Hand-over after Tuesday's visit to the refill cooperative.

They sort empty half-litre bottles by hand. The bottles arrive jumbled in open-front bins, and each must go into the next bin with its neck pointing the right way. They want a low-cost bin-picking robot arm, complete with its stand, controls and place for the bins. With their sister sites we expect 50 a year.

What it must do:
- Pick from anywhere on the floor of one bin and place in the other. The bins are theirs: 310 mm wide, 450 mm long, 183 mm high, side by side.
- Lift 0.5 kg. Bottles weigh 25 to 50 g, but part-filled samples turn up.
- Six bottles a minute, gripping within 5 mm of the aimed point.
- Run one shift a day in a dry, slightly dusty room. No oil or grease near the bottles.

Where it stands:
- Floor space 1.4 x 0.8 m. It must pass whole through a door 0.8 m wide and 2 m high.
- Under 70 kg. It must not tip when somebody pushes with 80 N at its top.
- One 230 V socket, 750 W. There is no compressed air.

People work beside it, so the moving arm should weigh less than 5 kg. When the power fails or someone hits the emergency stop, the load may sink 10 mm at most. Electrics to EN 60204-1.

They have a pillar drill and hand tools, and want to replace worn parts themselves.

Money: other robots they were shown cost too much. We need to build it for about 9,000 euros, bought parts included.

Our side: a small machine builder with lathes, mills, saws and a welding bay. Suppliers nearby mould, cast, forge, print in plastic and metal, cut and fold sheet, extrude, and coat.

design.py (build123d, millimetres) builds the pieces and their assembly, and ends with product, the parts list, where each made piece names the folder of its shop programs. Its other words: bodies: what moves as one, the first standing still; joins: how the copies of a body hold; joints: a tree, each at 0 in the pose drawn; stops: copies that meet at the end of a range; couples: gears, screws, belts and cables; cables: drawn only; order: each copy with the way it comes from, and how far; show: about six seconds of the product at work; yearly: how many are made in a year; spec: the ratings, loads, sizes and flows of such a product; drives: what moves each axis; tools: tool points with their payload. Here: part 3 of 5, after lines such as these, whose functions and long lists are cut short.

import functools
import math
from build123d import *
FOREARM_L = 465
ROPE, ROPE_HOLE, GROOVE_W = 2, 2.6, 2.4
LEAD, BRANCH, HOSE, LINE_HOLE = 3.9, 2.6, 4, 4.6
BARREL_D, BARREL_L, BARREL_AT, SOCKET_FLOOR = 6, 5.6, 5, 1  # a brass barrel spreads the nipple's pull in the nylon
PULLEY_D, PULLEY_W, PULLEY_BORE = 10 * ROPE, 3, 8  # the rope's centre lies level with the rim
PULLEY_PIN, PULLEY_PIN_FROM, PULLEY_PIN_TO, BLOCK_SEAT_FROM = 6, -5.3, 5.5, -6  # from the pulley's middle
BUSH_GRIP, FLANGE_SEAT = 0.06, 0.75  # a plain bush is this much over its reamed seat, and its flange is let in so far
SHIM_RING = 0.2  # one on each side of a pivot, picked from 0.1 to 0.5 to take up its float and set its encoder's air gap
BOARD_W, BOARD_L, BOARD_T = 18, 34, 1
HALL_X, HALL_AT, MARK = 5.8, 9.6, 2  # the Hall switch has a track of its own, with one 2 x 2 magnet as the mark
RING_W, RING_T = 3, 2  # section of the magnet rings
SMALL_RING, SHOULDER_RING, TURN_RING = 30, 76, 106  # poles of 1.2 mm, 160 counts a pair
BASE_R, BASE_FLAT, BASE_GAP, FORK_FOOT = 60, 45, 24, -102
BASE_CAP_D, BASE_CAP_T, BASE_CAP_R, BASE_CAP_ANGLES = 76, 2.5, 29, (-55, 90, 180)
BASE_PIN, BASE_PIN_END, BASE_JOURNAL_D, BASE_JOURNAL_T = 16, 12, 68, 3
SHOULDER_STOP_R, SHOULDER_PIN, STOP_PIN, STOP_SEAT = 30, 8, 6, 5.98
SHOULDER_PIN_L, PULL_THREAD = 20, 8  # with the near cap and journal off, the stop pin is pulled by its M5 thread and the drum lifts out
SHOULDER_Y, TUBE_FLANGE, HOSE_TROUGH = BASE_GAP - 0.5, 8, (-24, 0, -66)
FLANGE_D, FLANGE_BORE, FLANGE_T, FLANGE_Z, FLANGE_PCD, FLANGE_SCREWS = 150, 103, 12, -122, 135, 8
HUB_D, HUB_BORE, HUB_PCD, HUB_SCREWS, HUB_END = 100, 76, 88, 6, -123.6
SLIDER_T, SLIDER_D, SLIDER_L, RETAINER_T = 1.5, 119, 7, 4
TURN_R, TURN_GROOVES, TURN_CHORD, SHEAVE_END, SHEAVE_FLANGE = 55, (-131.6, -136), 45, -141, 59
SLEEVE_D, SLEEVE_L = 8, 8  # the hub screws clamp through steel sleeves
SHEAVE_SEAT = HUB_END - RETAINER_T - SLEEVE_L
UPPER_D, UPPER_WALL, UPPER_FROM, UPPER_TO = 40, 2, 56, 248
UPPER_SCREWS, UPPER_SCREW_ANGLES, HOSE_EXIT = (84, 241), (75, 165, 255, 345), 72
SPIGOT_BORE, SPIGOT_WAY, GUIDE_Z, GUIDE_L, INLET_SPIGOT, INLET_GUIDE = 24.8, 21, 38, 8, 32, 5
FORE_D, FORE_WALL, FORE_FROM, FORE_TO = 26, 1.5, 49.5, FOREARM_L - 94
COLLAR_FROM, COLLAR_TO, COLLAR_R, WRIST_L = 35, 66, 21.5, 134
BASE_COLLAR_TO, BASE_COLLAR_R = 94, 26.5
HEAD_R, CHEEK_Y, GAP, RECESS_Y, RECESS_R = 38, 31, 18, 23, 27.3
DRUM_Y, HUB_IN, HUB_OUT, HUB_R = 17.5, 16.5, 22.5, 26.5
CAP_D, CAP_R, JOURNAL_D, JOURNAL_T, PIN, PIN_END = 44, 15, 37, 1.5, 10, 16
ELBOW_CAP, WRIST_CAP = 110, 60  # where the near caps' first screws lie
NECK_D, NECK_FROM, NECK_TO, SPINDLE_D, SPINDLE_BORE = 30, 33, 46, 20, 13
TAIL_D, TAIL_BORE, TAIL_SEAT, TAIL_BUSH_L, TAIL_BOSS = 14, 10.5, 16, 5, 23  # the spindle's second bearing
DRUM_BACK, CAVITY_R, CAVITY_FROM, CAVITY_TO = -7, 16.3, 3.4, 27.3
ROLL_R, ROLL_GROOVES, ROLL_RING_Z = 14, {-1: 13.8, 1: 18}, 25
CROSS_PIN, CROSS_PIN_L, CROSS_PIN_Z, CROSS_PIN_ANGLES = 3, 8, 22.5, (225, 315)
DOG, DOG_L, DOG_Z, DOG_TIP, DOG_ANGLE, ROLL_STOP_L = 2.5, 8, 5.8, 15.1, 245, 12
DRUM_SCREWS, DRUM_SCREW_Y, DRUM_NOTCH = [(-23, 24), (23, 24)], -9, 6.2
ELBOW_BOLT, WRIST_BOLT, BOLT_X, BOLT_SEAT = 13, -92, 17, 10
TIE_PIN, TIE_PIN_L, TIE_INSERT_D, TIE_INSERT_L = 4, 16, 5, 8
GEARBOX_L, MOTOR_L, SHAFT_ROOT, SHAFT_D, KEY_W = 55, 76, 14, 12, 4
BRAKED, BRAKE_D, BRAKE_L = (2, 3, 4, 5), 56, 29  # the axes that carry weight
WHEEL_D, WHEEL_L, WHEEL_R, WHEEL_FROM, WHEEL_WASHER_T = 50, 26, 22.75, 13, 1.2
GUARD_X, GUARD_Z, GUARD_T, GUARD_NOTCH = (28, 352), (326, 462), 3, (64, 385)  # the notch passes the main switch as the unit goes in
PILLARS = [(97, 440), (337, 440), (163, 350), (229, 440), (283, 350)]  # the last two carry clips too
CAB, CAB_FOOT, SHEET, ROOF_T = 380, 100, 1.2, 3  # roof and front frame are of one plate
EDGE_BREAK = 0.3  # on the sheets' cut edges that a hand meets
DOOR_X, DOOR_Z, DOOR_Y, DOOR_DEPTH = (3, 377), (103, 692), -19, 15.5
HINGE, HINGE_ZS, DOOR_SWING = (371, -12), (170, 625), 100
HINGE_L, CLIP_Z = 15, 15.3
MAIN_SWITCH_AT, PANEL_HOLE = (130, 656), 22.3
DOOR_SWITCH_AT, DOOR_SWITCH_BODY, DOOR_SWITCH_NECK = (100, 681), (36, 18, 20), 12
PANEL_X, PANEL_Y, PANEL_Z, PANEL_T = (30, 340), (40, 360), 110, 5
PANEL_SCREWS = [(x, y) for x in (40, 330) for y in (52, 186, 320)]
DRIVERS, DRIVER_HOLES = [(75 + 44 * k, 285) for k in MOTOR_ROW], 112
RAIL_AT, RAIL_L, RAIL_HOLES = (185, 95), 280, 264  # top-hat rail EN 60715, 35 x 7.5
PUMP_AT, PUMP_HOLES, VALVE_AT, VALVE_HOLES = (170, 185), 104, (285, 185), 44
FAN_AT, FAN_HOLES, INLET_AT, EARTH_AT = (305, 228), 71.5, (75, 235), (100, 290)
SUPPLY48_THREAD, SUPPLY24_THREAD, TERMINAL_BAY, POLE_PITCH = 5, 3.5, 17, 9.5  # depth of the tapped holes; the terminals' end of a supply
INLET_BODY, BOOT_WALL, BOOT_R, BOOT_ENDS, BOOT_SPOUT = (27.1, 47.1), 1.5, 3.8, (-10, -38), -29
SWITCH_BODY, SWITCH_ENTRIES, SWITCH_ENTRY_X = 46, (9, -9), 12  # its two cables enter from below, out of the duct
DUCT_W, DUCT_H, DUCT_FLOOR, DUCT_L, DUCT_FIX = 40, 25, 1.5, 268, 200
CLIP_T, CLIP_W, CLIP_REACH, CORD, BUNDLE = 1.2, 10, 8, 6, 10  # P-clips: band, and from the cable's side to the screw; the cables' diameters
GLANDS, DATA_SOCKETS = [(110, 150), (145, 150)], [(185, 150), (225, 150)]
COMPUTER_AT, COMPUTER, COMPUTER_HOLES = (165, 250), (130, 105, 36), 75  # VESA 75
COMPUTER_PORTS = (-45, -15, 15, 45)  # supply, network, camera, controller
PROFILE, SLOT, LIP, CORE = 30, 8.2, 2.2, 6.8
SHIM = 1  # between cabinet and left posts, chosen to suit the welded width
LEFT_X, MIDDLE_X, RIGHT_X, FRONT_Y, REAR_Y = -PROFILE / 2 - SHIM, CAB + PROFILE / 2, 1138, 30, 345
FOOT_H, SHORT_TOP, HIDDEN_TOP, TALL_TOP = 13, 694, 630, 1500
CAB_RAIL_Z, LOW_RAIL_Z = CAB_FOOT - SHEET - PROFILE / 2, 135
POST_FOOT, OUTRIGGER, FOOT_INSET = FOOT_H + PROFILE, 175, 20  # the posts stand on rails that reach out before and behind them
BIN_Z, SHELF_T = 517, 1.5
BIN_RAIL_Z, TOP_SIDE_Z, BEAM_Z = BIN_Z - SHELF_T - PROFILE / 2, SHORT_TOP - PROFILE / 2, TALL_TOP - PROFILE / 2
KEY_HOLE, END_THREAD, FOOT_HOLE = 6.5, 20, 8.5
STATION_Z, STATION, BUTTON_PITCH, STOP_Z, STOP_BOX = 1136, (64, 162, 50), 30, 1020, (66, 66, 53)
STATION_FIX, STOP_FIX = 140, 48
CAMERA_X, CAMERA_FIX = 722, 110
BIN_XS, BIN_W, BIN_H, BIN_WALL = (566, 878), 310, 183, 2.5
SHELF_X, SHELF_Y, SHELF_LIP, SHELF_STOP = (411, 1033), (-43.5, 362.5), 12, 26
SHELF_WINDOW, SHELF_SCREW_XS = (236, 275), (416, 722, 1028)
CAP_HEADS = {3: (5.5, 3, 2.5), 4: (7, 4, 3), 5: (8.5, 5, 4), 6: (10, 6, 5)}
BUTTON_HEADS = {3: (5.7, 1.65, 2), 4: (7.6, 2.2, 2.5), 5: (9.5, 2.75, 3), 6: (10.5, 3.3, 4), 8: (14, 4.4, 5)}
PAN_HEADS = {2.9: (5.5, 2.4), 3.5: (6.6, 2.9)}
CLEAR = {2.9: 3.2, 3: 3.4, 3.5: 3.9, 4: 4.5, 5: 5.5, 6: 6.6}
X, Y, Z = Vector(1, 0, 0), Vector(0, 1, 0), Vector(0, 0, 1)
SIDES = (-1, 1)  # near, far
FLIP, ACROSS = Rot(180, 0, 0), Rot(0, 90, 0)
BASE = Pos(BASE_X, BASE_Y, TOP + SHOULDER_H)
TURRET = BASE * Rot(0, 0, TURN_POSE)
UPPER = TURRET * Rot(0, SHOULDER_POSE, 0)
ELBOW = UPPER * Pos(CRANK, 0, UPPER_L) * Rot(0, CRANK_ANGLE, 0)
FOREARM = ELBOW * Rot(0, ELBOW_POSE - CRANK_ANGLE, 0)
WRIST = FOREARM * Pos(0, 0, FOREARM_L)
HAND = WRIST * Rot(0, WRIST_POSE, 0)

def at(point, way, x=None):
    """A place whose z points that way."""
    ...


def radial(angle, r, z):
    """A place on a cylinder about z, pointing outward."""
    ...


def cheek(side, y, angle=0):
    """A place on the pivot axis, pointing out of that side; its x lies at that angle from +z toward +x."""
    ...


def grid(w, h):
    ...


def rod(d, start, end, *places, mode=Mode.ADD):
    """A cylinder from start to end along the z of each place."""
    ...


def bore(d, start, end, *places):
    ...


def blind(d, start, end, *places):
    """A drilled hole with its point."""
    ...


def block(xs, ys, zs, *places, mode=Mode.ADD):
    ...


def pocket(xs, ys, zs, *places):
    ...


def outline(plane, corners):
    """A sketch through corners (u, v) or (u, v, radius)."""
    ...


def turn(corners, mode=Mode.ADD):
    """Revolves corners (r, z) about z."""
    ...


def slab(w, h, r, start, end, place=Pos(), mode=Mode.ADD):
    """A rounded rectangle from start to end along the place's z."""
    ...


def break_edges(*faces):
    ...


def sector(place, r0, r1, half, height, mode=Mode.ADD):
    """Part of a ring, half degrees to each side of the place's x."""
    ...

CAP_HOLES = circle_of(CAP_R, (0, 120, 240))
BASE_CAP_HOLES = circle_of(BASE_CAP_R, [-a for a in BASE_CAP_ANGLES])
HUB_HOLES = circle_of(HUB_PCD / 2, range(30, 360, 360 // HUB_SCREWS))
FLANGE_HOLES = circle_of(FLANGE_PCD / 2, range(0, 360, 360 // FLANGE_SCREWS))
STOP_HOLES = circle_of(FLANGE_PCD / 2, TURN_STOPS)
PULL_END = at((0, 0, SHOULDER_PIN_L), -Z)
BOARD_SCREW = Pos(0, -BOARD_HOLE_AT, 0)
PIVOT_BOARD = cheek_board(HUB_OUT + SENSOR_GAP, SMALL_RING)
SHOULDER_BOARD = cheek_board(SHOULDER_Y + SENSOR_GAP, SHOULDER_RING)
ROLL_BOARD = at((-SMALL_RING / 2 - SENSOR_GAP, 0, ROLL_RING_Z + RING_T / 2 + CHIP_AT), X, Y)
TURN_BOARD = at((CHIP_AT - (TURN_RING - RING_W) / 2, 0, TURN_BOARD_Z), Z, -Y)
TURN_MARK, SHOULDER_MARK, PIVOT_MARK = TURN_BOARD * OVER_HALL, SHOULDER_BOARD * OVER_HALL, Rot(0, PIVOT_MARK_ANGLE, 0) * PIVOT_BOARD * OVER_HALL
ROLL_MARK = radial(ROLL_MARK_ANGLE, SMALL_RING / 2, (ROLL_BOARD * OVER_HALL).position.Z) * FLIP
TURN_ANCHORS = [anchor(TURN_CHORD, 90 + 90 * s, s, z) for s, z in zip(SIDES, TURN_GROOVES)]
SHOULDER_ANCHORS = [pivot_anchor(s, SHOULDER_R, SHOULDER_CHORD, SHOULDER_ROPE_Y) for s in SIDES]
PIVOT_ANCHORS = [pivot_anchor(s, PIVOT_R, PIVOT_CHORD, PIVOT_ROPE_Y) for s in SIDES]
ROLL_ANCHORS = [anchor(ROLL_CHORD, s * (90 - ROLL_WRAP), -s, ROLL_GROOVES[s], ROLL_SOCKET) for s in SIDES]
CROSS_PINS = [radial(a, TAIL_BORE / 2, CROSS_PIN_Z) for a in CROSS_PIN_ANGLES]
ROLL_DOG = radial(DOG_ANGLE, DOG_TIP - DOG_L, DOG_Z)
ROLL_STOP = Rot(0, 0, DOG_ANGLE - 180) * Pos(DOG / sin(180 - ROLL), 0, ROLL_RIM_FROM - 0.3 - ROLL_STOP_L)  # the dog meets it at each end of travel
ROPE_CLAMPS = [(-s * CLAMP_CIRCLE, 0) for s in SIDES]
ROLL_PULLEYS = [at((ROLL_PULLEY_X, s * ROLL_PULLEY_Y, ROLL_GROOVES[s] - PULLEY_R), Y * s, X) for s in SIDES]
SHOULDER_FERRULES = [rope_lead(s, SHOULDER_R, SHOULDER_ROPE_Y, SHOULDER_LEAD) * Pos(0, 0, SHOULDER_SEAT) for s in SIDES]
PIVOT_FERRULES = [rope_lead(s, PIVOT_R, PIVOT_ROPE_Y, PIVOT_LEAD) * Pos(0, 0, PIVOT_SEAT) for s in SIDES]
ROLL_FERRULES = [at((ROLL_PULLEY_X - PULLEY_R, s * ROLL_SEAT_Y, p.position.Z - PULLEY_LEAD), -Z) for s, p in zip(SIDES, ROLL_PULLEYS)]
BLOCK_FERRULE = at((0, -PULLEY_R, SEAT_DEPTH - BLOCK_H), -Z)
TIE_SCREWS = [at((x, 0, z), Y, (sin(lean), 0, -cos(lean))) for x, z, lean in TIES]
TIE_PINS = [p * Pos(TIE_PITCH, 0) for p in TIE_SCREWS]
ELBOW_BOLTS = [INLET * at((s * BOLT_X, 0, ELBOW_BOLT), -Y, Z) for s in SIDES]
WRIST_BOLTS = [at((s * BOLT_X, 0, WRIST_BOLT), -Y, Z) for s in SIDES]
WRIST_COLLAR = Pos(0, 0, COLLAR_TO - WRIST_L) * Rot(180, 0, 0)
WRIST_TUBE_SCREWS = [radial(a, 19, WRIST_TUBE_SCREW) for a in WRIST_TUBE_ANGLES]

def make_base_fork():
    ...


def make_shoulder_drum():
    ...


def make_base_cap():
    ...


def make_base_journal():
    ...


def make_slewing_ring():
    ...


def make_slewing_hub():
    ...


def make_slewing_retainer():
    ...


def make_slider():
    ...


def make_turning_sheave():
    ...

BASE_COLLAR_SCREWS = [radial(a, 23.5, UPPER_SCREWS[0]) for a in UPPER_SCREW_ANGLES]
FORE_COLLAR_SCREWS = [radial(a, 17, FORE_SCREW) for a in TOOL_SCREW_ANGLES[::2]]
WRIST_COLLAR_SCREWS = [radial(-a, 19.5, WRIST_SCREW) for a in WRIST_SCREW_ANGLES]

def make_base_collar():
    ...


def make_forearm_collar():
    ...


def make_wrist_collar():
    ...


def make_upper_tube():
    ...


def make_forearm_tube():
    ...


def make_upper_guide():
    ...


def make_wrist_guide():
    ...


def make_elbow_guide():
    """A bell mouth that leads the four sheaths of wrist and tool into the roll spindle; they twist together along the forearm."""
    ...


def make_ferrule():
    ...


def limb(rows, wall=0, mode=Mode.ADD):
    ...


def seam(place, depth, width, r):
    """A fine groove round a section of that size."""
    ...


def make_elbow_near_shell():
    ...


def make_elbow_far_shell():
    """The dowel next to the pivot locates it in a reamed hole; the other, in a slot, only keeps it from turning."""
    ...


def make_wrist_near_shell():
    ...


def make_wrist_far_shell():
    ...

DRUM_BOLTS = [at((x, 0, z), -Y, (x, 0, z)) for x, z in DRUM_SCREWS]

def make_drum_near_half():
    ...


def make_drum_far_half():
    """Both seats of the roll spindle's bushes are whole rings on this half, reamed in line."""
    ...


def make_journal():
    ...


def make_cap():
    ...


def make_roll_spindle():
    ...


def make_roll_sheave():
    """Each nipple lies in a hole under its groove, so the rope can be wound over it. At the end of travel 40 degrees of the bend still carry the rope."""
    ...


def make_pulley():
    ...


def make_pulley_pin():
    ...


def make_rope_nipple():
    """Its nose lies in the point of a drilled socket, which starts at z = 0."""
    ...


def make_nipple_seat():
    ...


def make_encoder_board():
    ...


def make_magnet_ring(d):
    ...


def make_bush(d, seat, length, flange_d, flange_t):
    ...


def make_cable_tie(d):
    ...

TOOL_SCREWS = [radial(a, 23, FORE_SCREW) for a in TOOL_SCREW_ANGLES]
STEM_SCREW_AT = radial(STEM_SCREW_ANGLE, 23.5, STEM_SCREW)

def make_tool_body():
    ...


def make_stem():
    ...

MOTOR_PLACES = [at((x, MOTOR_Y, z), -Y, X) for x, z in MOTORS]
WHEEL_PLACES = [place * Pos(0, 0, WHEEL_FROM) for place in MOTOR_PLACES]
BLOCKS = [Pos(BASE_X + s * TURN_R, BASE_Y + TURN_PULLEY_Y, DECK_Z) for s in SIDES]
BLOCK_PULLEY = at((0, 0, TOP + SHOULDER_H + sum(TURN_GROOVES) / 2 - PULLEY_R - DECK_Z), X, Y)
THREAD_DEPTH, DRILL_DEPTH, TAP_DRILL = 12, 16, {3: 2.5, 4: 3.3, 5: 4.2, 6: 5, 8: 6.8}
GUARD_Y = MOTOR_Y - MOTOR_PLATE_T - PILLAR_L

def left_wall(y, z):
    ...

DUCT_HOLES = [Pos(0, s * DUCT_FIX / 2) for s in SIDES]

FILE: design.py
def make_hinge_pin():
    with BuildPart() as leaf:
        rod(8, -HINGE_L, 0)
        turn([(0, 0), (2, 0), (2, HINGE_L + 2.4), (1.4, HINGE_L + 3), (0, HINGE_L + 3)])
        sector(Pos(0, 0, CLIP_Z), 1.6, 3, 180, 0.65, Mode.SUBTRACT)  # DIN 6799, 3.2: the clip keeps the door from being lifted off
        block((-18, 0), (-3.5, 1), (-HINGE_L, 0))
        block((-18, -12), (0, -HINGE[1]), (-HINGE_L, 0))
    return leaf.part


def make_hinge_eye():
    with BuildPart() as leaf:
        rod(8, 0, HINGE_L)
        block((-16, 0), (DOOR_Y + SHEET - HINGE[1], -2.5), (0, HINGE_L))
        bore(4.1, 0, HINGE_L)
    return leaf.part


CAM_Z = DOOR_Y - ROOF_T


def make_lock_housing():
    with BuildPart() as lock:
        slab(32, 34, 2, 0, 4)
        chamfer(lock.edges().group_by(Axis.Z)[-1], 1.2)
        rod(20, CAM_Z + 0.2, 0)
        bore(14.1, CAM_Z, 4)
    return lock.part


def make_lock_insert():
    with BuildPart() as insert:
        rod(14, CAM_Z, 3.5)
        bore(11, -1, 3.5)
        rod(5, -1, 3)  # double-bit key
        block((-5, 5), (-0.9, 0.9), (-1, 2))
        block((-4, 4), (-4, 4), (CAM_Z - 2, CAM_Z))
    return insert.part


def make_lock_cam():
    with BuildPart() as cam:
        slab(40, 18, 6, CAM_Z - 3, CAM_Z, Pos(-11, 0))
        rod(10, CAM_Z - 6, CAM_Z - 3)
        pocket((-4, 4), (-4, 4), (CAM_Z - 2, CAM_Z))
    return cam.part


# ======== Electrics
PANEL_TOP = PANEL_Z + PANEL_T
RAIL_TOP = PANEL_TOP + 7.5
FOOT_SCREWS = [(x, y + s * DRIVER_HOLES / 2) for x, y in DRIVERS for s in SIDES] + [(x + s * pitch / 2, y) for (x, y), pitch in ((PUMP_AT, PUMP_HOLES), (VALVE_AT, VALVE_HOLES)) for s in SIDES]
RAIL_SCREWS = [(RAIL_AT[0] + s * RAIL_HOLES / 2, RAIL_AT[1]) for s in SIDES]
PANEL_WINDOWS = [((RAIL_AT[0], DRIVERS[0][1]), 260, 84), ((RAIL_AT[0], 139), 260, 44), ((RAIL_AT[0], 62), 260, 24)]  # air rises through them along the drivers' fins


def make_mounting_plate():
    with BuildPart() as plate:
        slab(PANEL_X[1] - PANEL_X[0], PANEL_Y[1] - PANEL_Y[0], 5, 0, PANEL_T, Pos(sum(PANEL_X) / 2, sum(PANEL_Y) / 2))
        for (x, y), w, h in PANEL_WINDOWS:
            slab(w, h, 6, 0, PANEL_T, Pos(x, y), Mode.SUBTRACT)
        bore(CLEAR[4], 0, PANEL_T, *PANEL_SCREWS)
        bore(4, 0, PANEL_T, *FOOT_SCREWS, *RAIL_SCREWS)
    return plate.part


def terminals(poles, place):
    """A plug-in terminal block along x, wired from above."""
    block((-2.5 * poles, 2.5 * poles), (-4, 4), (0, 8), place)
    pocket((-1.5, 1.5), (-1.5, 1.5), (6, 8), *[place * Pos(5 * k - 2.5 * (poles - 1), 0) for k in range(poles)])


def make_driver():
    with BuildPart() as driver:
        block((-17, 17), (-60, 60), (0, 3))
        block((-17, 17), (-50, 50), (0, 67))
        pocket((-17, -11), (-2.5, 2.5), (3, 67), *[(0, 10 * k) for k in range(-4, 5)])
        for y in (-25, 25):
            terminals(6, Location((4, y, 67), (0, 0, 90)))
        bore(CLEAR[4], 0, 3, *[(0, s * DRIVER_HOLES / 2) for s in SIDES])
    return driver.part


def make_din_rail():
    with BuildPart() as rail:
        right = [(13.5, 0), (13.5, 6.5), (17.5, 6.5), (17.5, 7.5), (12.5, 7.5), (12.5, 1)]
        extrude(outline(Plane.YZ, right + [(-y, z) for y, z in right[::-1]]), RAIL_L / 2, both=True)
        bore(CLEAR[4], 0, 1, *[(s * RAIL_HOLES / 2, 0) for s in SIDES])
    return rail.part


def make_rail_unit(width, length, height, poles):
    """A housing that snaps on the top-hat rail, with a row of terminals at each end."""
    with BuildPart() as unit:
        right = [(17.6, 0), (17.6, -1.1), (17, -1.1), (18, -3), (length / 2, -3), (length / 2, height - 14), (length / 2 - 14, height - 14), (length / 2 - 14, height)]
        extrude(outline(Plane.YZ, right + [(-y, z) for y, z in right[::-1]]), width / 2, both=True)
        for s in SIDES:
            terminals(poles, Pos(0, s * (length / 2 - 6), height - 14))
    return unit.part


def make_supply(length, width, height, poles, holes, thread, depth):
    edge = length / 2 - TERMINAL_BAY
    with BuildPart() as supply:
        block((-length / 2, edge), (-width / 2, width / 2), (0, height))
        block((edge, length / 2), (-width / 2, width / 2), (0, depth + 1))
        block((edge, edge + 15), (-POLE_PITCH * poles / 2, POLE_PITCH * poles / 2), (0, height - 13))
        rod(6.5, 0, height - 10.5, *[(edge + TERMINAL_BAY / 2, POLE_PITCH * (k - (poles - 1) / 2)) for k in range(poles)])
        pocket((-1.5, 1.5), (12 - width / 2, width / 2 - 12), (height - 1, height), *[(edge - 12 - 8 * k, 0) for k in range(length // 12)])
        bore(thread, 0, depth, *grid(*holes))
    return supply.part


def make_supply_cover(length, width, height, poles, depth):
    """A hood over a supply's terminal screws; the cables come in through holes in its end."""
    edge, half = length / 2 - TERMINAL_BAY, POLE_PITCH * poles / 2
    with BuildPart() as cover:
        block((edge, length / 2), (-half - 1.5, half + 1.5), (depth + 1, height - 2))
        pocket((edge, length / 2 - 1.5), (-half, half), (depth + 1, height - 3.5))
        bore(CORD + 0.5, -2, 0, *[at((length / 2, POLE_PITCH * (k + 0.5) - half, height - 10), X) for k in range(poles)])
    return cover.part


def make_fan_frame():
    with BuildPart() as frame:
        for start in (0, 21):
            slab(80, 80, 3.5, start, start + 4)
        rod(79.6, 0, 25)
        rod(7.5, 0, 25, *grid(FAN_HOLES, FAN_HOLES))
        bore(76.4, 0, 25)
        rod(35, 0, 3)
        block((-39, 39), (-2, 2), (0, 3), Rot(0, 0, 0), Rot(0, 0, 90))
        bore(4.3, 0, 25, *grid(FAN_HOLES, FAN_HOLES))
    return frame.part


def make_fan_rotor():
    with BuildPart() as rotor:
        rod(35, 3, 24.5)
        block((14, 35.5), (-11, 11), (-0.6, 0.6), *[Location((0, 0, 14), (0, 0, k * 360 / 7)) * Rot(40, 0, 0) for k in range(7)])
    return rotor.part


def make_mains_inlet():
    with BuildPart() as inlet:
        slab(31, 51.5, 2, 0, 3)
        slab(*INLET_BODY, 2.3, -24, 0)
        extrude(outline(Plane.XY.offset(3), [(x, y - 13.5) for x, y in ((-12.3, -8.3), (12.3, -8.3), (12.3, 3.3), (7.3, 8.3), (-7.3, 8.3), (-12.3, 3.3))]), -16.5, mode=Mode.SUBTRACT)
        block((-1, 1), (-2, 2), (-32, 1.5), (-7, -15.5), (7, -15.5), (0, -11.5))
        block((-8.8, 8.8), (7.7, 20.3), (3, 5.5))  # rocker
        pocket((-12, 12), (-3.7, 4.3), (2.5, 3))  # fuse drawer
        for s in SIDES:
            extrude(outline(Plane.XZ, [(s * 13.25, -SHEET - 0.1), (s * 14.35, -SHEET - 0.1), (s * 13.25, -SHEET - 7)]), 4, both=True)
    return inlet.part


def make_inlet_boot():
    """Pushed over the inlet's back and tied on; cable and earth wire leave by a spout in its top."""
    (width, height), (mouth, end) = INLET_BODY, BOOT_ENDS
    spout = at((0, height / 2, BOOT_SPOUT), Y, X)
    with BuildPart() as boot:
        slab(width + 2 * BOOT_WALL, height + 2 * BOOT_WALL, BOOT_R, mouth, end)
        slab(14, 10, 4.5, 0, 10, spout)
        slab(width - 0.08, height - 0.08, 2.3, mouth, end + BOOT_WALL, mode=Mode.SUBTRACT)
        slab(11, CORD + 0.5, 3, -1, 10, spout, Mode.SUBTRACT)
    return boot.part


def make_boot_tie():
    width, height = (size + 2 * BOOT_WALL for size in INLET_BODY)
    with BuildPart() as tie:
        slab(width + 2, height + 2, BOOT_R + 1, -1.25, 1.25)
        block((-2.3, 2.3), (height / 2, height / 2 + 4), (-2.3, 2.3))
        slab(width, height, BOOT_R, -3, 3, mode=Mode.SUBTRACT)
    return tie.part


def duct_length(right, length):
    extrude(outline(Plane.XZ, right + [(-x, z) for x, z in right[::-1]]), length / 2, both=True)


def make_mains_duct():
    w, h = DUCT_W / 2, DUCT_H
    with BuildPart() as duct:
        duct_length([(w, 0), (w, h - 8), (w - 1.9, h - 8), (w - 1.9, h - 5), (w - 1.2, h - 5), (w - 1.2, h - 2.8), (w - 1.9, h - 1.2),
                     (w - 3.1, h - 1.2), (w - 3.1, h - 9.2), (w - 1.2, h - 9.2), (w - 1.2, DUCT_FLOOR)], DUCT_L)
        bore(CLEAR[4], 0, DUCT_FLOOR, *DUCT_HOLES)
    return duct.part


def make_duct_lid():
    w, h = DUCT_W / 2, DUCT_H
    with BuildPart() as lid:
        duct_length([(w, h), (w, h - 7.8), (w - 1.15, h - 7.8), (w - 1.85, h - 6.2), (w - 1.85, h - 5.05), (w - 1.15, h - 5.05), (w - 1.15, h - 1.2)], DUCT_L - 2)
    return lid.part


def make_p_clip(d):
    """Its screw is at the origin and its cable runs along y; it is drawn shut"""
    cable = at((d / 2 + CLIP_REACH, 0, d / 2 + CLIP_T), Y)
    with BuildPart() as clip:
        extrude(outline(Plane.XY, [(-5, -CLIP_W / 2, 4), (cable.position.X, -CLIP_W / 2), (cable.position.X, CLIP_W / 2), (-5, CLIP_W / 2, 4)]), 2 * CLIP_T)
        rod(d + 2 * CLIP_T, -CLIP_W / 2, CLIP_W / 2, cable)
        bore(d, -CLIP_W, CLIP_W, cable)
        bore(4.4, 0, 2 * CLIP_T)
    return clip.part


def make_door_switch():
    width, height, depth = DOOR_SWITCH_BODY
    with BuildPart() as switch:
        slab(width, height, 2, -ROOF_T - depth, -ROOF_T)
        rod(DOOR_SWITCH_NECK, -ROOF_T, 11)
        bore(7.1, 0, 11)
    return switch.part


def make_door_plunger():
    """Drawn as the shut door presses it, 4 in."""
    with BuildPart() as plunger:
        turn([(0, 0), (3.5, 0), (3.5, -DOOR_Y - SHEET, 2), (0, -DOOR_Y - SHEET)])
    return plunger.part


def make_vacuum_pump():
    with BuildPart() as pump:
        slab(PUMP_HOLES + 14, 40, 4, 0, 3)
        block((10, 44), (-20, 20), (0, 56))
        rod(36, -42, 10, at((0, 0, 22), X))
        rod(9, 56, 68, (20, 0), (35, 0))  # push-in ports: exhaust and suction
        bore(HOSE + 0.2, 58, 68, (20, 0), (35, 0))
        bore(CLEAR[4], 0, 3, *[(s * PUMP_HOLES / 2, 0) for s in SIDES])
    return pump.part


def make_vacuum_valve():
    with BuildPart() as valve:
        slab(VALVE_HOLES + 14, 28, 3, 0, 3)
        block((-16, 16), (-14, 14), (0, 28))
        block((-10, 10), (-14, -1), (28, 52))  # coil and vacuum switch
        rod(9, 28, 40, (-9, 7), (9, 7))
        bore(HOSE + 0.2, 30, 40, (-9, 7), (9, 7))
        bore(CLEAR[4], 0, 3, *[(s * VALVE_HOLES / 2, 0) for s in SIDES])
    return valve.part


def make_gland():
    with BuildPart() as gland:
        with BuildSketch():
            RegularPolygon(9.5, 6, major_radius=False)
        extrude(amount=3.5)
        turn([(0, -8), (8, -8), (8, 3.5), (7.6, 3.5), (7.6, 5.5), (10.6, 5.5), (10.6, 19), (7.6, 25), (0, 25)])
        bore(7, -8, 25)
    return gland.part


def make_computer():
    length, width, height = COMPUTER
    with BuildPart() as computer:
        slab(length, width, 4, 0, height)
        pocket((-2, 2), (-width, width), (height - 8, height), *[(7 * k, 0) for k in range(-8, 9)])  # fins
        pocket((-6, 6), (-width / 2, 3 - width / 2), (9, 19), *[(x, 0) for x in COMPUTER_PORTS])
        bore(4, 0, 7, *grid(COMPUTER_HOLES, COMPUTER_HOLES))
    return computer.part


def make_data_socket(width, height):
    with BuildPart() as part:
        turn([(0, -26), (10, -26), (10, -14), (11, -14), (11, 0), (14, 0), (14, 3, 1), (0, 3)])
        for ends in ((-7, 3), (-26, -16)):
            pocket((-width / 2, width / 2), (-height / 2, height / 2), ends)
    return part.part


def make_main_switch_plate():
    with BuildPart() as plate:
        slab(64, 64, 5, 0, 12)
        fillet(plate.edges().group_by(Axis.Z)[-1], 2)
        rod(22, -14, 0)
        bore(12.1, 2, 12)
    return plate.part


def make_main_switch_knob():
    with BuildPart() as knob:
        turn([(0, 2), (6, 2), (6, 12), (28, 12), (27, 24, 2), (0, 24)])
        slab(14, 62, 5, 14, 38, Rot(0, 0, 45))
    return knob.part


def make_main_switch():
    with BuildPart() as body:
        slab(SWITCH_BODY, SWITCH_BODY, 5, -56, -SHEET)
        bore(22, -16, 0)
        bore(CORD + 0.5, 0, 6, *[at((x, -SWITCH_BODY / 2, -SWITCH_ENTRY_X), Y) for x in SWITCH_ENTRIES])  # shrouded terminals
    return body.part


def make_camera():
    with BuildPart() as camera:
        slab(CAMERA_FIX + 16, 28, 4, -3, 0)
        slab(90, 25, 10, -28, -3)
        bore(12, -28, -27, (-30, 0), (-8, 0), (14, 0), (32, 0))
        bore(CLEAR[4], -3, 0, *[(s * CAMERA_FIX / 2, 0) for s in SIDES])
    return camera.part


# ======== Button station and emergency stop
STATION_AT, STOP_AT = (at((LEFT_X, FRONT_Y - PROFILE / 2, z), -Y, X) for z in (STATION_Z, STOP_Z))
BUTTONS = [Pos(0, (1.5 - k) * BUTTON_PITCH - 2, STATION[2]) for k in range(4)]
BOX_WALL, STATION_LID, STOP_LID, BOX_CABLE = 3, 12, 26, (-22.5, 0)


def lid_screws(size):
    return grid(size[0] - 14, size[1] - 14)


def box_half(size, start, end, floor):
    slab(*size[:2], 5, start, end)
    slab(size[0] - 2 * BOX_WALL, size[1] - 2 * BOX_WALL, 3, *((start + BOX_WALL, end) if floor else (start, end - BOX_WALL)), mode=Mode.SUBTRACT)
    rod(10, start, end, *lid_screws(size))


def make_box(size, lid, fix):
    top = size[2] - lid
    with BuildPart() as box:
        box_half(size, 0, top, True)
        bore(3, top - 14, top, *lid_screws(size))
        bore(CLEAR[4], 0, BOX_WALL, *[(0, s * fix / 2) for s in SIDES])
        bore(10, 0, BOX_WALL, BOX_CABLE)
    return box.part


def make_cord_grip():
    with BuildPart() as grip:
        turn([(2.5, -5.5), (6.5, -5.5, 0.8), (6.5, 0), (4.9, 0), (4.9, BOX_WALL + 0.1), (5.5, BOX_WALL + 0.1), (4.1, 9), (2.5, 9)])
        pocket((-7, 7), (-0.6, 0.6), (0, 9))
    return grip.part


def make_lid(size, lid, holes):
    with BuildPart() as part:
        box_half(size, size[2] - lid, size[2], False)
        fillet(part.edges().group_by(Axis.Z)[-1], 2)
        bore(PANEL_HOLE, -BOX_WALL, 0, *holes)
        with Locations(*[(*p, size[2]) for p in lid_screws(size)]):
            CounterBoreHole(CLEAR[3] / 2, 3.2, 2)
    return part.part


def switch_body(bezel, height):
    turn([(0, -30), (10, -30), (10, -14), (11, -14), (11, 0), (bezel / 2, 0), (bezel / 2, height, 1.2), (0, height)])


def make_button_bezel():
    with BuildPart() as bezel:
        switch_body(28, 4)
        bore(21.1, -3, 4)
    return bezel.part


def make_button_cap():
    with BuildPart() as cap:
        turn([(0, -3), (10.5, -3), (10.5, 5.5, 2), (0, 5.5)])
    return cap.part


def make_selector():
    with BuildPart() as selector:
        rod(21, -3, 8)
        slab(6, 24, 2, 6, 20, Rot(0, 0, -40))
    return selector.part


def make_stop_collar():
    with BuildPart() as part:
        switch_body(29.5, 14)
        bore(18.1, 4, 14)
    return part.part


def make_stop_head():
    with BuildPart() as head:
        turn([(0, 9), (9, 9), (9, 21), (20, 23, 1.5), (20, 35, 4), (0, 38)])
    return head.part


# ======== Frame
def profile_section(cells=1):
    """Slot 8 profile, 30 x 30 or 30 x 60; its first core lies at the origin."""
    h = PROFILE / 2
    right = [(SLOT / 2, h), (SLOT / 2, h - LIP), (8.25, h - LIP), (8.25, h - 4.7), (3.95, h - 9)]
    slots = [Location((0, PROFILE * k), a) for k in range(cells) for a in (90, 270)] + [Location((0, 0), 180), Location((0, PROFILE * (cells - 1)), 0)]
    with BuildSketch() as section:
        with Locations((0, h * (cells - 1))):
            RectangleRounded(PROFILE, PROFILE * cells, 2)
        with Locations(*slots):
            Polygon(*[(-x, y) for x, y in right], *right[::-1], align=None, mode=Mode.SUBTRACT)
        with Locations(*[(0, PROFILE * k) for k in range(cells)]):
            Circle(CORE / 2, mode=Mode.SUBTRACT)
        if cells > 1:
            Polygon((-2.5, 6.5), (2.5, 6.5), (7, 11), (12.5, 11), (12.5, 19), (7, 19), (2.5, 23.5), (-2.5, 23.5), (-7, 19), (-12.5, 19), (-12.5, 11), (-7, 11), align=None, mode=Mode.SUBTRACT)
    return section.sketch


# Posts: top, cells, key holes along x (z), key holes along y (z)
POSTS = {
    "left": (TALL_TOP, 2, [CAB_RAIL_Z, BEAM_Z], []),
    "right": (TALL_TOP, 1, [LOW_RAIL_Z, BIN_RAIL_Z, BEAM_Z], [TOP_SIDE_Z]),
    "short": (SHORT_TOP, 1, [CAB_RAIL_Z, LOW_RAIL_Z, BIN_RAIL_Z], [TOP_SIDE_Z]),
    "rear": (HIDDEN_TOP, 1, [CAB_RAIL_Z], []),
}
RAILS = {"side": REAR_Y - FRONT_Y - PROFILE, "cabinet": CAB + SHIM, "bin": RIGHT_X - MIDDLE_X - PROFILE, "beam": RIGHT_X - LEFT_X - PROFILE}
FOOT_RAIL_L = REAR_Y - FRONT_Y + 2 * OUTRIGGER
FOOT_RAIL_HOLES = [(FOOT_INSET, FOOT_HOLE), (OUTRIGGER, KEY_HOLE), (FOOT_RAIL_L - OUTRIGGER, KEY_HOLE), (FOOT_RAIL_L - FOOT_INSET, FOOT_HOLE)]


def post(top, cells, across, along):
    with BuildPart() as part:
        extrude(profile_section(cells), top - POST_FOOT)
        bore(8, 0, END_THREAD)
        bore(KEY_HOLE, -PROFILE, 2 * PROFILE, *[at((0, 0, z - POST_FOOT), X) for z in across], *[at((0, 0, z - POST_FOOT), Y) for z in along])
    return part.part


def rail(length):
    with BuildPart() as part:
        extrude(profile_section(), length)
        bore(8, 0, END_THREAD, Pos(), at((0, 0, length), -Z))
    return part.part


def make_left_post():
    return post(*POSTS["left"])


def make_right_post():
    return post(*POSTS["right"])


def make_short_post():
    return post(*POSTS["short"])


def make_rear_post():
    return post(*POSTS["rear"])


def make_side_rail():
    return rail(RAILS["side"])


def make_foot_rail():
    with BuildPart() as part:
        extrude(profile_section(), FOOT_RAIL_L)
        for z, size in FOOT_RAIL_HOLES:
            bore(size, -PROFILE, PROFILE, at((0, 0, z), Y))
    return part.part


def make_cabinet_rail():
    return rail(RAILS["cabinet"])


def make_bin_rail():
    return rail(RAILS["bin"])


def make_camera_beam():
    return rail(RAILS["beam"])


def make_end_cap(cells):
    with BuildPart() as cap:
        slab(PROFILE, PROFILE * cells, 2, 0, 4, Pos(0, PROFILE / 2 * (cells - 1)))
        chamfer(cap.edges().group_by(Axis.Z)[-1], 0.8)
        rod(CORE + 0.08, -8, 0, *[(0, PROFILE * k) for k in range(cells)])
    return cap.part


def make_foot():
    with BuildPart() as foot:
        turn([(0, -FOOT_H), (20, -FOOT_H, 0.6), (20, 5 - FOOT_H, 2), (8, -6), (4, -6), (4, 24.3), (3.3, 25), (0, 25)])
        with BuildSketch():
            RegularPolygon(7, 6, major_radius=False)
        extrude(amount=-6)
    return foot.part


def make_slot_nut(d):
    with BuildPart() as nut:
        extrude(outline(Plane.YZ, [(-8, 0), (-8, -2.4), (-6.2, -4.2), (6.2, -4.2), (8, -2.4), (8, 0)]), 3.9, both=True)
        for length, height, mode in ((16, -4.2, Mode.INTERSECT), (7.8, 1.6, Mode.ADD)):  # head and neck, each with two round corners
            with BuildSketch() as plan:
                Rectangle(7.8, length)
                fillet([v for v in plan.vertices() if v.X * v.Y > 0], 0.45 * 7.8)
            extrude(amount=height, mode=mode)
        bore(d, -4.2, 1.6)
    return nut.part


def make_slot_block(d):
    """A sliding block; a sprung ball in its back, which is not drawn, keeps it in place"""
    right = [(3.9, 1.6), (3.9, 0), (8, 0), (8, -2.4), (4.4, -6)]
    with BuildPart() as nut:
        extrude(outline(Plane.YZ, right + [(-y, z) for y, z in right[::-1]]), 10, both=True)
        bore(d, -6, 1.6)
    return nut.part


def make_slot_clip():
    right = [(4.6, 0.6), (4.6, 0), (4, 0), (4, -LIP - 0.05), (4.5, -LIP - 0.05), (3.7, -4), (3.2, -4), (3.2, -0.4)]
    with BuildPart() as clip:
        extrude(outline(Plane.XZ, right + [(-x, z) for x, z in right[::-1]]), 20, both=True)
    return clip.part


SHELF_SCREWS = [(x, y) for y in (FRONT_Y, REAR_Y) for x in SHELF_SCREW_XS]


def make_bin_shelf():
    """A windowed sheet from rail to rail, with a stop behind the bins and a lip before them"""
    front, back = SHELF_Y
    section = [(front, SHELF_LIP), (front, 0, 2 * SHELF_T), (back, 0, 2 * SHELF_T), (back, SHELF_STOP), (back - SHELF_T, SHELF_STOP), (back - SHELF_T, SHELF_T, SHELF_T), (front + SHELF_T, SHELF_T, SHELF_T), (front + SHELF_T, SHELF_LIP)]
    with BuildPart() as shelf:
        extrude(outline(Plane.YZ.offset(SHELF_X[0]), section), SHELF_X[1] - SHELF_X[0])
        break_edges(*shelf.faces().filter_by(Axis.X), *shelf.faces().filter_by(Axis.Z).sort_by(Axis.Z)[-2:])
        for x in BIN_XS:
            slab(*SHELF_WINDOW, 20, 0, SHELF_T, Pos(x, (FRONT_Y + REAR_Y) / 2), Mode.SUBTRACT)
            chamfer(shelf.edges(Select.LAST).filter_by(Plane.XY), EDGE_BREAK)
        bore(CLEAR[4], 0, SHELF_T, *SHELF_SCREWS)
    return shelf.part


def make_bin():
    """An open-front storage bin with a stacking rim, a label face and a grip recess in its back."""
    body, back, front = BIN_W / 2 - 9, 359, -74
    with BuildPart() as room:
        extrude(outline(Plane.YZ, [(back, BIN_WALL, 6), (back, 200), (front, 200), (front, 76), (-33, BIN_WALL, 10)]), body, both=True)
        slab(2 * (body - BIN_WALL), back - front - 2 * BIN_WALL, 10, 0, 200, Pos(0, (back + front) / 2), Mode.INTERSECT)
        extrude(outline(Plane.XY, [(-66, back), (-48, back - 16), (48, back - 16), (66, back)]), 130, mode=Mode.SUBTRACT)
    with BuildPart() as rim:
        extrude(outline(Plane.YZ, [(back + 10, BIN_H), (-8, BIN_H, 40), (-42, 166, 40), (-76, 98), (-86, 72), (-72, 66), (-60, 96), (-31, 154), (-4, BIN_H - 16), (back + 10, BIN_H - 16)]), BIN_W, both=True)
        slab(BIN_W, 456, 14, 0, BIN_H, Pos(0, back + 9 - 228), Mode.INTERSECT)
    with BuildPart() as part:
        extrude(outline(Plane.YZ, [(back, 0, 6), (back, BIN_H - 4), (-6, BIN_H - 4), (-38, 160), (front, 92), (front, 70), (-35, 0, 10)]), body, both=True)
        slab(2 * body, back - front, 12, 0, BIN_H, Pos(0, (back + front) / 2), Mode.INTERSECT)
        add(rim.part)
        block((1 - BIN_W / 2, BIN_W / 2 - 1), (-1.5, 1.5), (7, BIN_H - 10), *[(0, y) for y in (30, 70, 300, 340)])
        add(room.part, mode=Mode.SUBTRACT)
        block((-1.5, 1.5), (-1.5, 1.5), (1, BIN_H - 16), *[(s * (body - BIN_WALL), y) for s in SIDES for y in (20, 98, 330)])  # ribs inside
        pocket((-54, 54), (-11, 11), (-0.6, 1), at((0, -81, 85), (0, -26, 10), X))  # label face
        slab(2 * body + 4, back - 8, 12, BIN_H - 6, BIN_H, Pos(0, back / 2 + 6), Mode.SUBTRACT)
        extrude(outline(Plane.XY, [(-62, back), (-47, back - 13.5), (47, back - 13.5), (62, back)]), 130 - BIN_WALL, mode=Mode.SUBTRACT)
        slab(6, 18, 2.9, -6, 12, at((0, back, BIN_H - 17), Y, X), Mode.SUBTRACT)
    return part.part


# Bottle sections: place along the bottle, width, thickness
SPRAY_BOTTLE = [(90, 86, 58, 13), (98, 84, 57, 14), (112, 75, 54, 16), (130, 56, 47, 19), (144, 44, 42, 19)]
SPRAY_GRIP = [(20.5, 144), (18.5, 150, 4), (21, 155.5, 4), (17.5, 161, 4), (20, 166.5, 4), (16.5, 172, 4), (18.5, 177, 4), (18, 182)]  # three finger grooves
SPRAY_NECK = 18
FLAT_BOTTLE = [(8, 68, 40, 17), (40, 76, 40, 17), (90, 82, 40, 17), (140, 80, 40, 17), (190, 68, 40, 17), (215, 58, 40, 17)]


def make_bottle(rows, neck):
    with BuildPart() as bottle:
        slab(*rows[0][1:], 0, rows[0][0])
        fillet(bottle.edges().group_by(Axis.Z)[0], 5)
        limb([(Pos(0, 0, z), *sizes) for z, *sizes in rows])
        slab(rows[0][1] - 18, rows[0][2] - 18, 6, 0, 1.5, mode=Mode.SUBTRACT)  # it stands on a rim
        if neck:
            top = SPRAY_GRIP[-1][1]
            turn([(0, rows[-1][0]), *SPRAY_GRIP, (0, top)])
            rod(27, top, top + neck)
            rod(29, 0, 1.5, *[(0, 0, top + z) for z in (3, 9, 13)])  # bead and thread
            bore(22, top - 30, top + neck)
        else:
            seam(Pos(0, 0, rows[-2][0]), *rows[-2][1:])  # its cap
    return bottle.part


# ======== Standard parts
def shank(d, length):
    return [(d / 2, 0), (d / 2, 0.12 * d - length), (0.38 * d, -length), (0, -length)]


def socket(key, top, depth):
    with BuildSketch(Plane.XY.offset(top)) as hexagon:
        RegularPolygon(key / 2, 6, major_radius=False)
    extrude(hexagon.sketch, -depth, mode=Mode.SUBTRACT)


def make_cap_screw(d, length):
    head, height, key = CAP_HEADS[d]
    with BuildPart() as screw:
        turn([(0, height), (head / 2, height, 0.1 * d), (head / 2, 0), *shank(d, length)])
        socket(key, height, 0.55 * height)
    return screw.part


def make_button_screw(d, length):
    head, height, key = BUTTON_HEADS[d]
    with BuildPart() as screw:
        turn([(0, height), (0.23 * head, height), (0.42 * head, 0.55 * height, d / 2), (head / 2, 0.15 * height), (head / 2, 0), *shank(d, length)])
        socket(key, height, 0.6 * height)
    return screw.part


def make_set_screw(d, length):
    with BuildPart() as screw:
        turn([(0, 0), *shank(d, length)])
        socket(d / 2, 0, d / 2)
    return screw.part


def make_wafer_screw(d, length):
    with BuildPart() as screw:
        turn([(0, 0.6), (d, 0.6), (d, 0), *shank(d, length)])
        socket(1.3, 0.6, 0.8)
    return screw.part


def make_lock_nut(d, flats, height, top):
    with BuildPart() as nut:
        add(make_nut(d, flats, height))
        turn([(d / 2, height), (0.47 * flats, height), (0.4 * flats, top), (d / 2, top)])
    return nut.part


def make_tapping_screw(d, length):
    head, height = PAN_HEADS[d]
    with BuildPart() as screw:
        turn([(0, height), (head / 2, height, 0.45 * height), (head / 2, 0), (d / 2, 0), (d / 2, 0.8 * d - length), (0.1 * d, -length), (0, -length)])
        pocket((-0.27 * head, 0.27 * head), (-0.06 * head, 0.06 * head), (0.46 * height, height), Rot(0, 0, 0), Rot(0, 0, 90))
    return screw.part


def make_nut(d, flats, height):
    with BuildPart() as nut:
        with BuildSketch():
            RegularPolygon(flats / 2, 6, major_radius=False)
            Circle(d / 2, mode=Mode.SUBTRACT)
        extrude(amount=height)
    return nut.part


def make_sleeve(inner, outer, start, end):
    with BuildPart() as sleeve:
        rod(outer, start, end)
        bore(inner, start, end)
    return sleeve.part


def make_pin(d, length):
    with BuildPart() as pin:
        rod(d, 0, length)
        chamfer(pin.edges().filter_by(GeomType.CIRCLE), d / 10)
    return pin.part


def make_pull_pin():
    """ISO 8735: a screw in its thread draws it out."""
    with BuildPart() as pin:
        add(make_pin(SHOULDER_PIN, SHOULDER_PIN_L))
        bore(5, 0, PULL_THREAD, PULL_END)
        blind(TAP_DRILL[5], 0, PULL_THREAD + 4, PULL_END)
    return pin.part


def make_e_clip():
    with BuildPart() as clip:
        rod(7, 0, 0.6)
        bore(3.2, 0, 0.6)
        extrude(outline(Plane.XY, [(0, -1.35), (1.2, -1.35), (4, -2.6), (4, 2.6), (1.2, 1.35), (0, 1.35)]), 0.6, mode=Mode.SUBTRACT)
    return clip.part


def make_spring_pin(d, length):
    with BuildPart() as pin:
        add(make_pin(d, length))
        bore(0.6 * d, 0, length)
        pocket((-0.2, 0.2), (0, d), (0, length))
    return pin.part


def make_stud(d, length):
    """A self-clinching stud; its ribbed head is pressed flush into the sheet and not drawn"""
    with BuildPart() as stud:
        rod(d, 0, length)
        chamfer(stud.edges().sort_by(Axis.Z)[-1], 0.12 * d)
    return stud.part


# ======== Places of the copies
def places(points, z, way=Z):
    return [at((x, y, z), way) for x, y in points]


DRUMS, HOUSINGS = (FOREARM, HAND), (ELBOW, WRIST)
CAPS = [frame * cheek(s, CHEEK_Y, angle if s < 0 else 0) for frame, angle in zip(HOUSINGS, (ELBOW_CAP, WRIST_CAP)) for s in SIDES]
BASE_CAPS = [TURRET * cheek(s, BASE_FLAT - BASE_CAP_T) for s in SIDES]
SHELL_BOLTS = [ELBOW * b for b in ELBOW_BOLTS] + [WRIST * b for b in WRIST_BOLTS]
SHEAVES = [(TURRET, TURN_ANCHORS, TURN_MARK), (UPPER, SHOULDER_ANCHORS, SHOULDER_MARK)] + [(frame, *sheave) for frame in DRUMS for sheave in ((PIVOT_ANCHORS, PIVOT_MARK), (ROLL_ANCHORS, ROLL_MARK))]
BARRELS = [frame * a * ACROSS for frame, anchors, _ in SHEAVES if anchors is not ROLL_ANCHORS for a in anchors]
NIPPLES = [frame * a * Pos(0, 0, 0 if anchors is ROLL_ANCHORS else -SOCKET_FLOOR) for frame, anchors, _ in SHEAVES for a in anchors]  # two for each axis
MARKS = [frame * place for frame, _, place in SHEAVES]
PULLEYS = [frame * p for frame in DRUMS for p in ROLL_PULLEYS] + [b * BLOCK_PULLEY for b in BLOCKS]
CLAMP_WASHERS = [wheel * Pos(*p, WHEEL_L + ROPE) for wheel in WHEEL_PLACES for p in ROPE_CLAMPS]

BOARDS = [face * Pos(0, 0, -BOARD_T) for face in (BASE * TURN_BOARD, TURRET * SHOULDER_BOARD, ELBOW * PIVOT_BOARD, FOREARM * ROLL_BOARD, WRIST * PIVOT_BOARD, HAND * ROLL_BOARD)]
FERRULES = [b * BLOCK_FERRULE for b in BLOCKS] + [
    frame * p for frame, seats in zip((TURRET, ELBOW, FOREARM, WRIST, HAND), [SHOULDER_FERRULES] + [PIVOT_FERRULES, ROLL_FERRULES] * 2) for p in seats]  # two for each axis
UPPER_GUIDES, WRIST_GUIDE = [UPPER * Pos(0, 0, GUIDE_Z), UPPER * Pos(0, 0, UPPER_TO + INLET_GUIDE) * FLIP], FOREARM * Pos(0, 0, FORE_TO) * FLIP
FACE = PROFILE / 2
RAIL_PLACES = {
    "side": [at((x, FRONT_Y + FACE, TOP_SIDE_Z), Y, X) for x in (MIDDLE_X, RIGHT_X)],
    "bin": [at((MIDDLE_X + FACE, y, z), X, Y) for y in (FRONT_Y, REAR_Y) for z in (LOW_RAIL_Z, BIN_RAIL_Z)],
    "cabinet": [at((-SHIM, y, CAB_RAIL_Z), X, Y) for y in (FRONT_Y, REAR_Y)],
    "beam": [at((-SHIM, FRONT_Y, BEAM_Z), X, Y)],
}
FRAME_SCREWS = [rail_at * end for kind, group in RAIL_PLACES.items() for rail_at in group for end in (Pos(0, 0, -LIP) * FLIP, Pos(0, 0, RAILS[kind] + LIP))]
SHORT_POSTS = [(MIDDLE_X, FRONT_Y), (MIDDLE_X, REAR_Y), (RIGHT_X, REAR_Y)]
POST_PLACES = [*SHORT_POSTS, (RIGHT_X, FRONT_Y), (LEFT_X, REAR_Y), (LEFT_X, FRONT_Y)]
FOOT_RAILS = [at((x, FRONT_Y - OUTRIGGER, FOOT_H + FACE), Y, X) for x in (LEFT_X, MIDDLE_X, RIGHT_X)]
FOOT_RAIL_ENDS = [rail_at * end for rail_at in FOOT_RAILS for end in (FLIP, Pos(0, 0, FOOT_RAIL_L))]
FEET = [(x, y) for x in (LEFT_X, MIDDLE_X, RIGHT_X) for y in (FRONT_Y - OUTRIGGER + FOOT_INSET, REAR_Y + OUTRIGGER - FOOT_INSET)]
FRAME_SCREWS += places(POST_PLACES, POST_FOOT - LIP, -Z)
CAMERA = Pos(CAMERA_X, FRONT_Y, TALL_TOP - PROFILE)
SLOT_SCREWS = [box * Pos(0, s * fix / 2, BOX_WALL) for box, fix in ((STATION_AT, STATION_FIX), (STOP_AT, STOP_FIX)) for s in SIDES] + [CAMERA * at((s * CAMERA_FIX / 2, 0, -3), -Z, Y) for s in SIDES]
SLOT_CLIPS = (  # they keep the cables in the profiles' slots
    [at((LEFT_X - FACE, y, z), -X, Y) for y in (FRONT_Y, FRONT_Y + PROFILE) for z in (400, 900)]
    + [at((LEFT_X, FRONT_Y + 3 * FACE, z), Y, X) for z in (450, 900, 1380)]
    + [at((x, FRONT_Y + FACE, BEAM_Z), Y, Z) for x in (110, 590)]
)
STOP_TOP = Pos(0, 0, STOP_BOX[2])
GLAND_PLACES = [left_wall(*p) for p in GLANDS]
BRAKE_PLACES = [MOTOR_PLACES[n - 1] * Pos(0, 0, -GEARBOX_L - MOTOR_L) for n in BRAKED]
GUARD_HOLES = [at((x, GUARD_Y - GUARD_T, z), -Y, X) for x, z in PILLARS]
LEAD_CLIP, HOSE_CLIP = GUARD_HOLES[3] * Rot(0, 0, 180), GUARD_HOLES[4]
ON_CLIP = Pos(0, 0, 2 * CLIP_T)


def tossed(x, y, z, heading, tilt=90, roll=90):
    """A bottle's place in its bin."""
    return Pos(x, y, z) * Rot(0, 0, heading) * Rot(0, tilt, roll)


def on_rail(x):
    return Pos(x, RAIL_AT[1], RAIL_TOP)


def each(piece, where):
    return [place * piece for place in where]


if __name__ == "__main__":
    assembly = Compound(children=[
        # Base joint
        BASE * Pos(0, 0, FLANGE_Z) * make_slewing_ring(),  # Slewing ring-1
        *each(make_slider(), [BASE * Pos(0, 0, FLANGE_Z + FLANGE_T), BASE * Pos(0, 0, FLANGE_Z) * FLIP]),  # Slider
        *each(make_pin(STOP_PIN, 28), [BASE * p for p in places(STOP_HOLES, FLANGE_Z + 1)]),  # Turn stop pin
        *each(make_cap_screw(6, 18), [BASE * p for p in places(FLANGE_HOLES, FLANGE_Z + FLANGE_T)]),  # Flange screw
        TURRET * Pos(0, 0, HUB_END) * make_slewing_hub(),  # Slewing hub-1
        TURRET * Pos(0, 0, HUB_END - RETAINER_T) * make_slewing_retainer(),  # Slewing retainer-1
        TURRET * make_turning_sheave(),  # Turning sheave-1
        TURRET * Pos(0, 0, SHEAVE_END) * make_magnet_ring(TURN_RING),  # Turn magnet ring-1
        *each(make_cap_screw(5, 45), [TURRET * p for p in places(HUB_HOLES, SHEAVE_SEAT, -Z)]),  # Hub screw
        *each(make_sleeve(5.3, SLEEVE_D, 0, SLEEVE_L), [TURRET * p for p in places(HUB_HOLES, SHEAVE_SEAT)]),  # Hub sleeve
        *each(make_sleeve(5, 6, -10, 0), [TURRET * p for p in places(HUB_HOLES, FORK_FOOT, -Z)]),  # Fork insert
        TURRET * make_base_fork(),  # Base fork-1
        TURRET * cheek(-1, BASE_GAP - 4.5) * Pos(SHOULDER_STOP_R, 0) * make_pull_pin(),  # Shoulder stop pin-1
        *each(make_base_journal(), [p * Pos(0, 0, -BASE_JOURNAL_T) for p in BASE_CAPS]),  # Base journal
        *each(make_base_cap(), BASE_CAPS),  # Base cap
        *each(make_tapping_screw(3.5, 13), [p * Pos(*h, BASE_CAP_T - 1) for p in BASE_CAPS for h in BASE_CAP_HOLES]),  # Base cap screw
        # Upper arm
        UPPER * make_shoulder_drum(),  # Shoulder drum-1
        *each(make_bush(BASE_PIN, BASE_PIN + 2, 12, 24, 1), [UPPER * cheek(s, SHOULDER_Y - FLANGE_SEAT) for s in SIDES]),  # Shoulder bush
        *each(make_sleeve(BASE_PIN, 22, 0, SHIM_RING), [UPPER * cheek(s, SHOULDER_Y - FLANGE_SEAT + 1) for s in SIDES]),  # Shoulder shim
        UPPER * cheek(1, SHOULDER_Y - RING_T) * make_magnet_ring(SHOULDER_RING),  # Shoulder magnet ring-1
        *each(make_upper_guide(), UPPER_GUIDES),  # Upper guide
        UPPER * make_upper_tube(),  # Upper tube-1
        UPPER * make_base_collar(),  # Base collar-1
        *each(make_tapping_screw(3.5, 13), [UPPER * p for p in BASE_COLLAR_SCREWS]),  # Base collar screw
        *each(make_tapping_screw(3.5, 9.5), [UPPER * radial(a, UPPER_D / 2, UPPER_SCREWS[1]) for a in UPPER_SCREW_ANGLES]),  # Upper tube screw
        UPPER * Pos(0, 0, BASE_COLLAR_TO + 7) * make_cable_tie(UPPER_D),  # Upper cable tie-1
        ELBOW * make_elbow_near_shell(),  # Elbow near shell-1
        ELBOW * make_elbow_far_shell(),  # Elbow far shell-1
        *each(make_cap_screw(4, 18), [ELBOW * p * Pos(0, 0, BOLT_SEAT) for p in TIE_SCREWS]),  # Tie screw
        *each(make_sleeve(4, TIE_INSERT_D, -TIE_INSERT_L, 0), [ELBOW * p for p in TIE_SCREWS]),  # Tie insert
        *each(make_pin(TIE_PIN, TIE_PIN_L), [ELBOW * p * Pos(0, 0, -TIE_PIN_L / 2) for p in TIE_PINS]),  # Tie pin
        # Pieces that elbow and wrist share
        *each(make_cap_screw(3, 25), [p * Pos(0, 0, BOLT_SEAT) for p in SHELL_BOLTS]),  # Shell screw
        *each(make_lock_nut(3, 5.5, 2.4, 4), [p * Pos(0, 0, -BOLT_SEAT) * FLIP for p in SHELL_BOLTS]),  # Shell nut
        *each(make_journal(), [p * Pos(0, 0, -JOURNAL_T) for p in CAPS]),  # Journal
        *each(make_cap(), CAPS),  # Cap
        *each(make_tapping_screw(2.9, 9.5), [p * Pos(*h, 1.6) for p in CAPS for h in CAP_HOLES]),  # Cap screw
        *each(make_drum_near_half(), DRUMS),  # Drum near half
        *each(make_drum_far_half(), DRUMS),  # Drum far half
        *each(make_tapping_screw(2.9, 22), [d * b * Pos(0, 0, -DRUM_SCREW_Y) for d in DRUMS for b in DRUM_BOLTS]),  # Drum screw
        *each(make_bush(PIN, PIN + 2, 7, 18, 1), [d * cheek(s, HUB_OUT - FLANGE_SEAT) for d in DRUMS for s in SIDES]),  # Pivot bush
        *each(make_sleeve(PIN, 16, 0, SHIM_RING), [d * cheek(s, HUB_OUT - FLANGE_SEAT + 1) for d in DRUMS for s in SIDES]),  # Pivot shim
        *each(make_magnet_ring(SMALL_RING), [d * cheek(1, HUB_OUT - RING_T) for d in DRUMS]),  # Pivot magnet ring
        *each(make_magnet_ring(SMALL_RING), [d * Pos(0, 0, ROLL_RING_Z) for d in DRUMS]),  # Roll magnet ring
        *each(make_pin(MARK, MARK), MARKS),  # Mark magnet
        *each(make_pulley(), PULLEYS),  # Pulley
        *each(make_sleeve(PULLEY_PIN + 0.06, PULLEY_BORE + BUSH_GRIP, -PULLEY_W / 2, PULLEY_W / 2), PULLEYS),  # Pulley bush
        *each(make_pulley_pin(), PULLEYS[:4] + [p * Pos(0, 0, BLOCK_SEAT_FROM - PULLEY_PIN_FROM) for p in PULLEYS[4:]]),  # Pulley pin
        *each(make_bush(SPINDLE_D, SPINDLE_D + 3, 16.5, 30, 1.5), [d * Pos(0, 0, NECK_TO) for d in DRUMS]),  # Roll bush
        *each(make_sleeve(TAIL_D, TAIL_SEAT + BUSH_GRIP, -TAIL_BUSH_L, 0), [d * Pos(0, 0, CAVITY_FROM - 0.1) for d in DRUMS]),  # Tail bush
        *each(make_roll_spindle(), DRUMS),  # Roll spindle
        *each(make_roll_sheave(), DRUMS),  # Roll sheave
        *each(make_spring_pin(CROSS_PIN, CROSS_PIN_L), [d * p for d in DRUMS for p in CROSS_PINS]),  # Cross pin
        *each(make_pin(DOG, DOG_L), [d * ROLL_DOG for d in DRUMS]),  # Roll dog
        *each(make_pin(DOG, ROLL_STOP_L), [d * ROLL_STOP for d in DRUMS]),  # Roll stop pin
        *each(make_nipple_seat(), BARRELS),  # Nipple seat
        *each(make_rope_nipple(), NIPPLES),  # Rope nipple
        *each(make_encoder_board(), BOARDS),  # Encoder board
        *each(make_ferrule(), FERRULES),  # Ferrule
        *each(make_sleeve(2, 3, -4, 0), [b * BOARD_SCREW for b in BOARDS[::2]]),  # Board insert
        *each(make_wafer_screw(2, 4), [b * BOARD_SCREW * Pos(0, 0, BOARD_T) for b in BOARDS[::2]]),  # Board screw
        # Forearm
        FOREARM * Pos(0, 0, DRUM_BACK) * make_elbow_guide(),  # Elbow guide-1
        FOREARM * make_forearm_collar(),  # Forearm collar-1
        *each(make_button_screw(3, 10), [FOREARM * p for p in FORE_COLLAR_SCREWS]),  # Forearm screw
        FOREARM * make_forearm_tube(),  # Forearm tube-1
        *each(make_cable_tie(FORE_D), [FOREARM * Pos(0, 0, z) for z in (COLLAR_TO + 16, FOREARM_L - WRIST_L - 5)]),  # Forearm cable tie
        WRIST_GUIDE * make_wrist_guide(),  # Wrist guide-1
        WRIST * WRIST_COLLAR * make_wrist_collar(),  # Wrist collar-1
        *each(make_tapping_screw(2.9, 13), [WRIST * WRIST_COLLAR * p for p in WRIST_COLLAR_SCREWS]),  # Wrist collar screw
        *each(make_tapping_screw(2.9, 9.5), [WRIST * p for p in WRIST_TUBE_SCREWS]),  # Wrist tube screw
        WRIST * make_wrist_near_shell(),  # Wrist near shell-1
        WRIST * make_wrist_far_shell(),  # Wrist far shell-1
        # Suction tool
        HAND * make_tool_body(),  # Tool body-1
        *each(make_button_screw(3, 16), [HAND * p for p in TOOL_SCREWS]),  # Tool screw
        HAND * make_stem(),  # Stem-1
        HAND * STEM_SCREW_AT * make_tapping_screw(2.9, 19),  # Stem screw-1
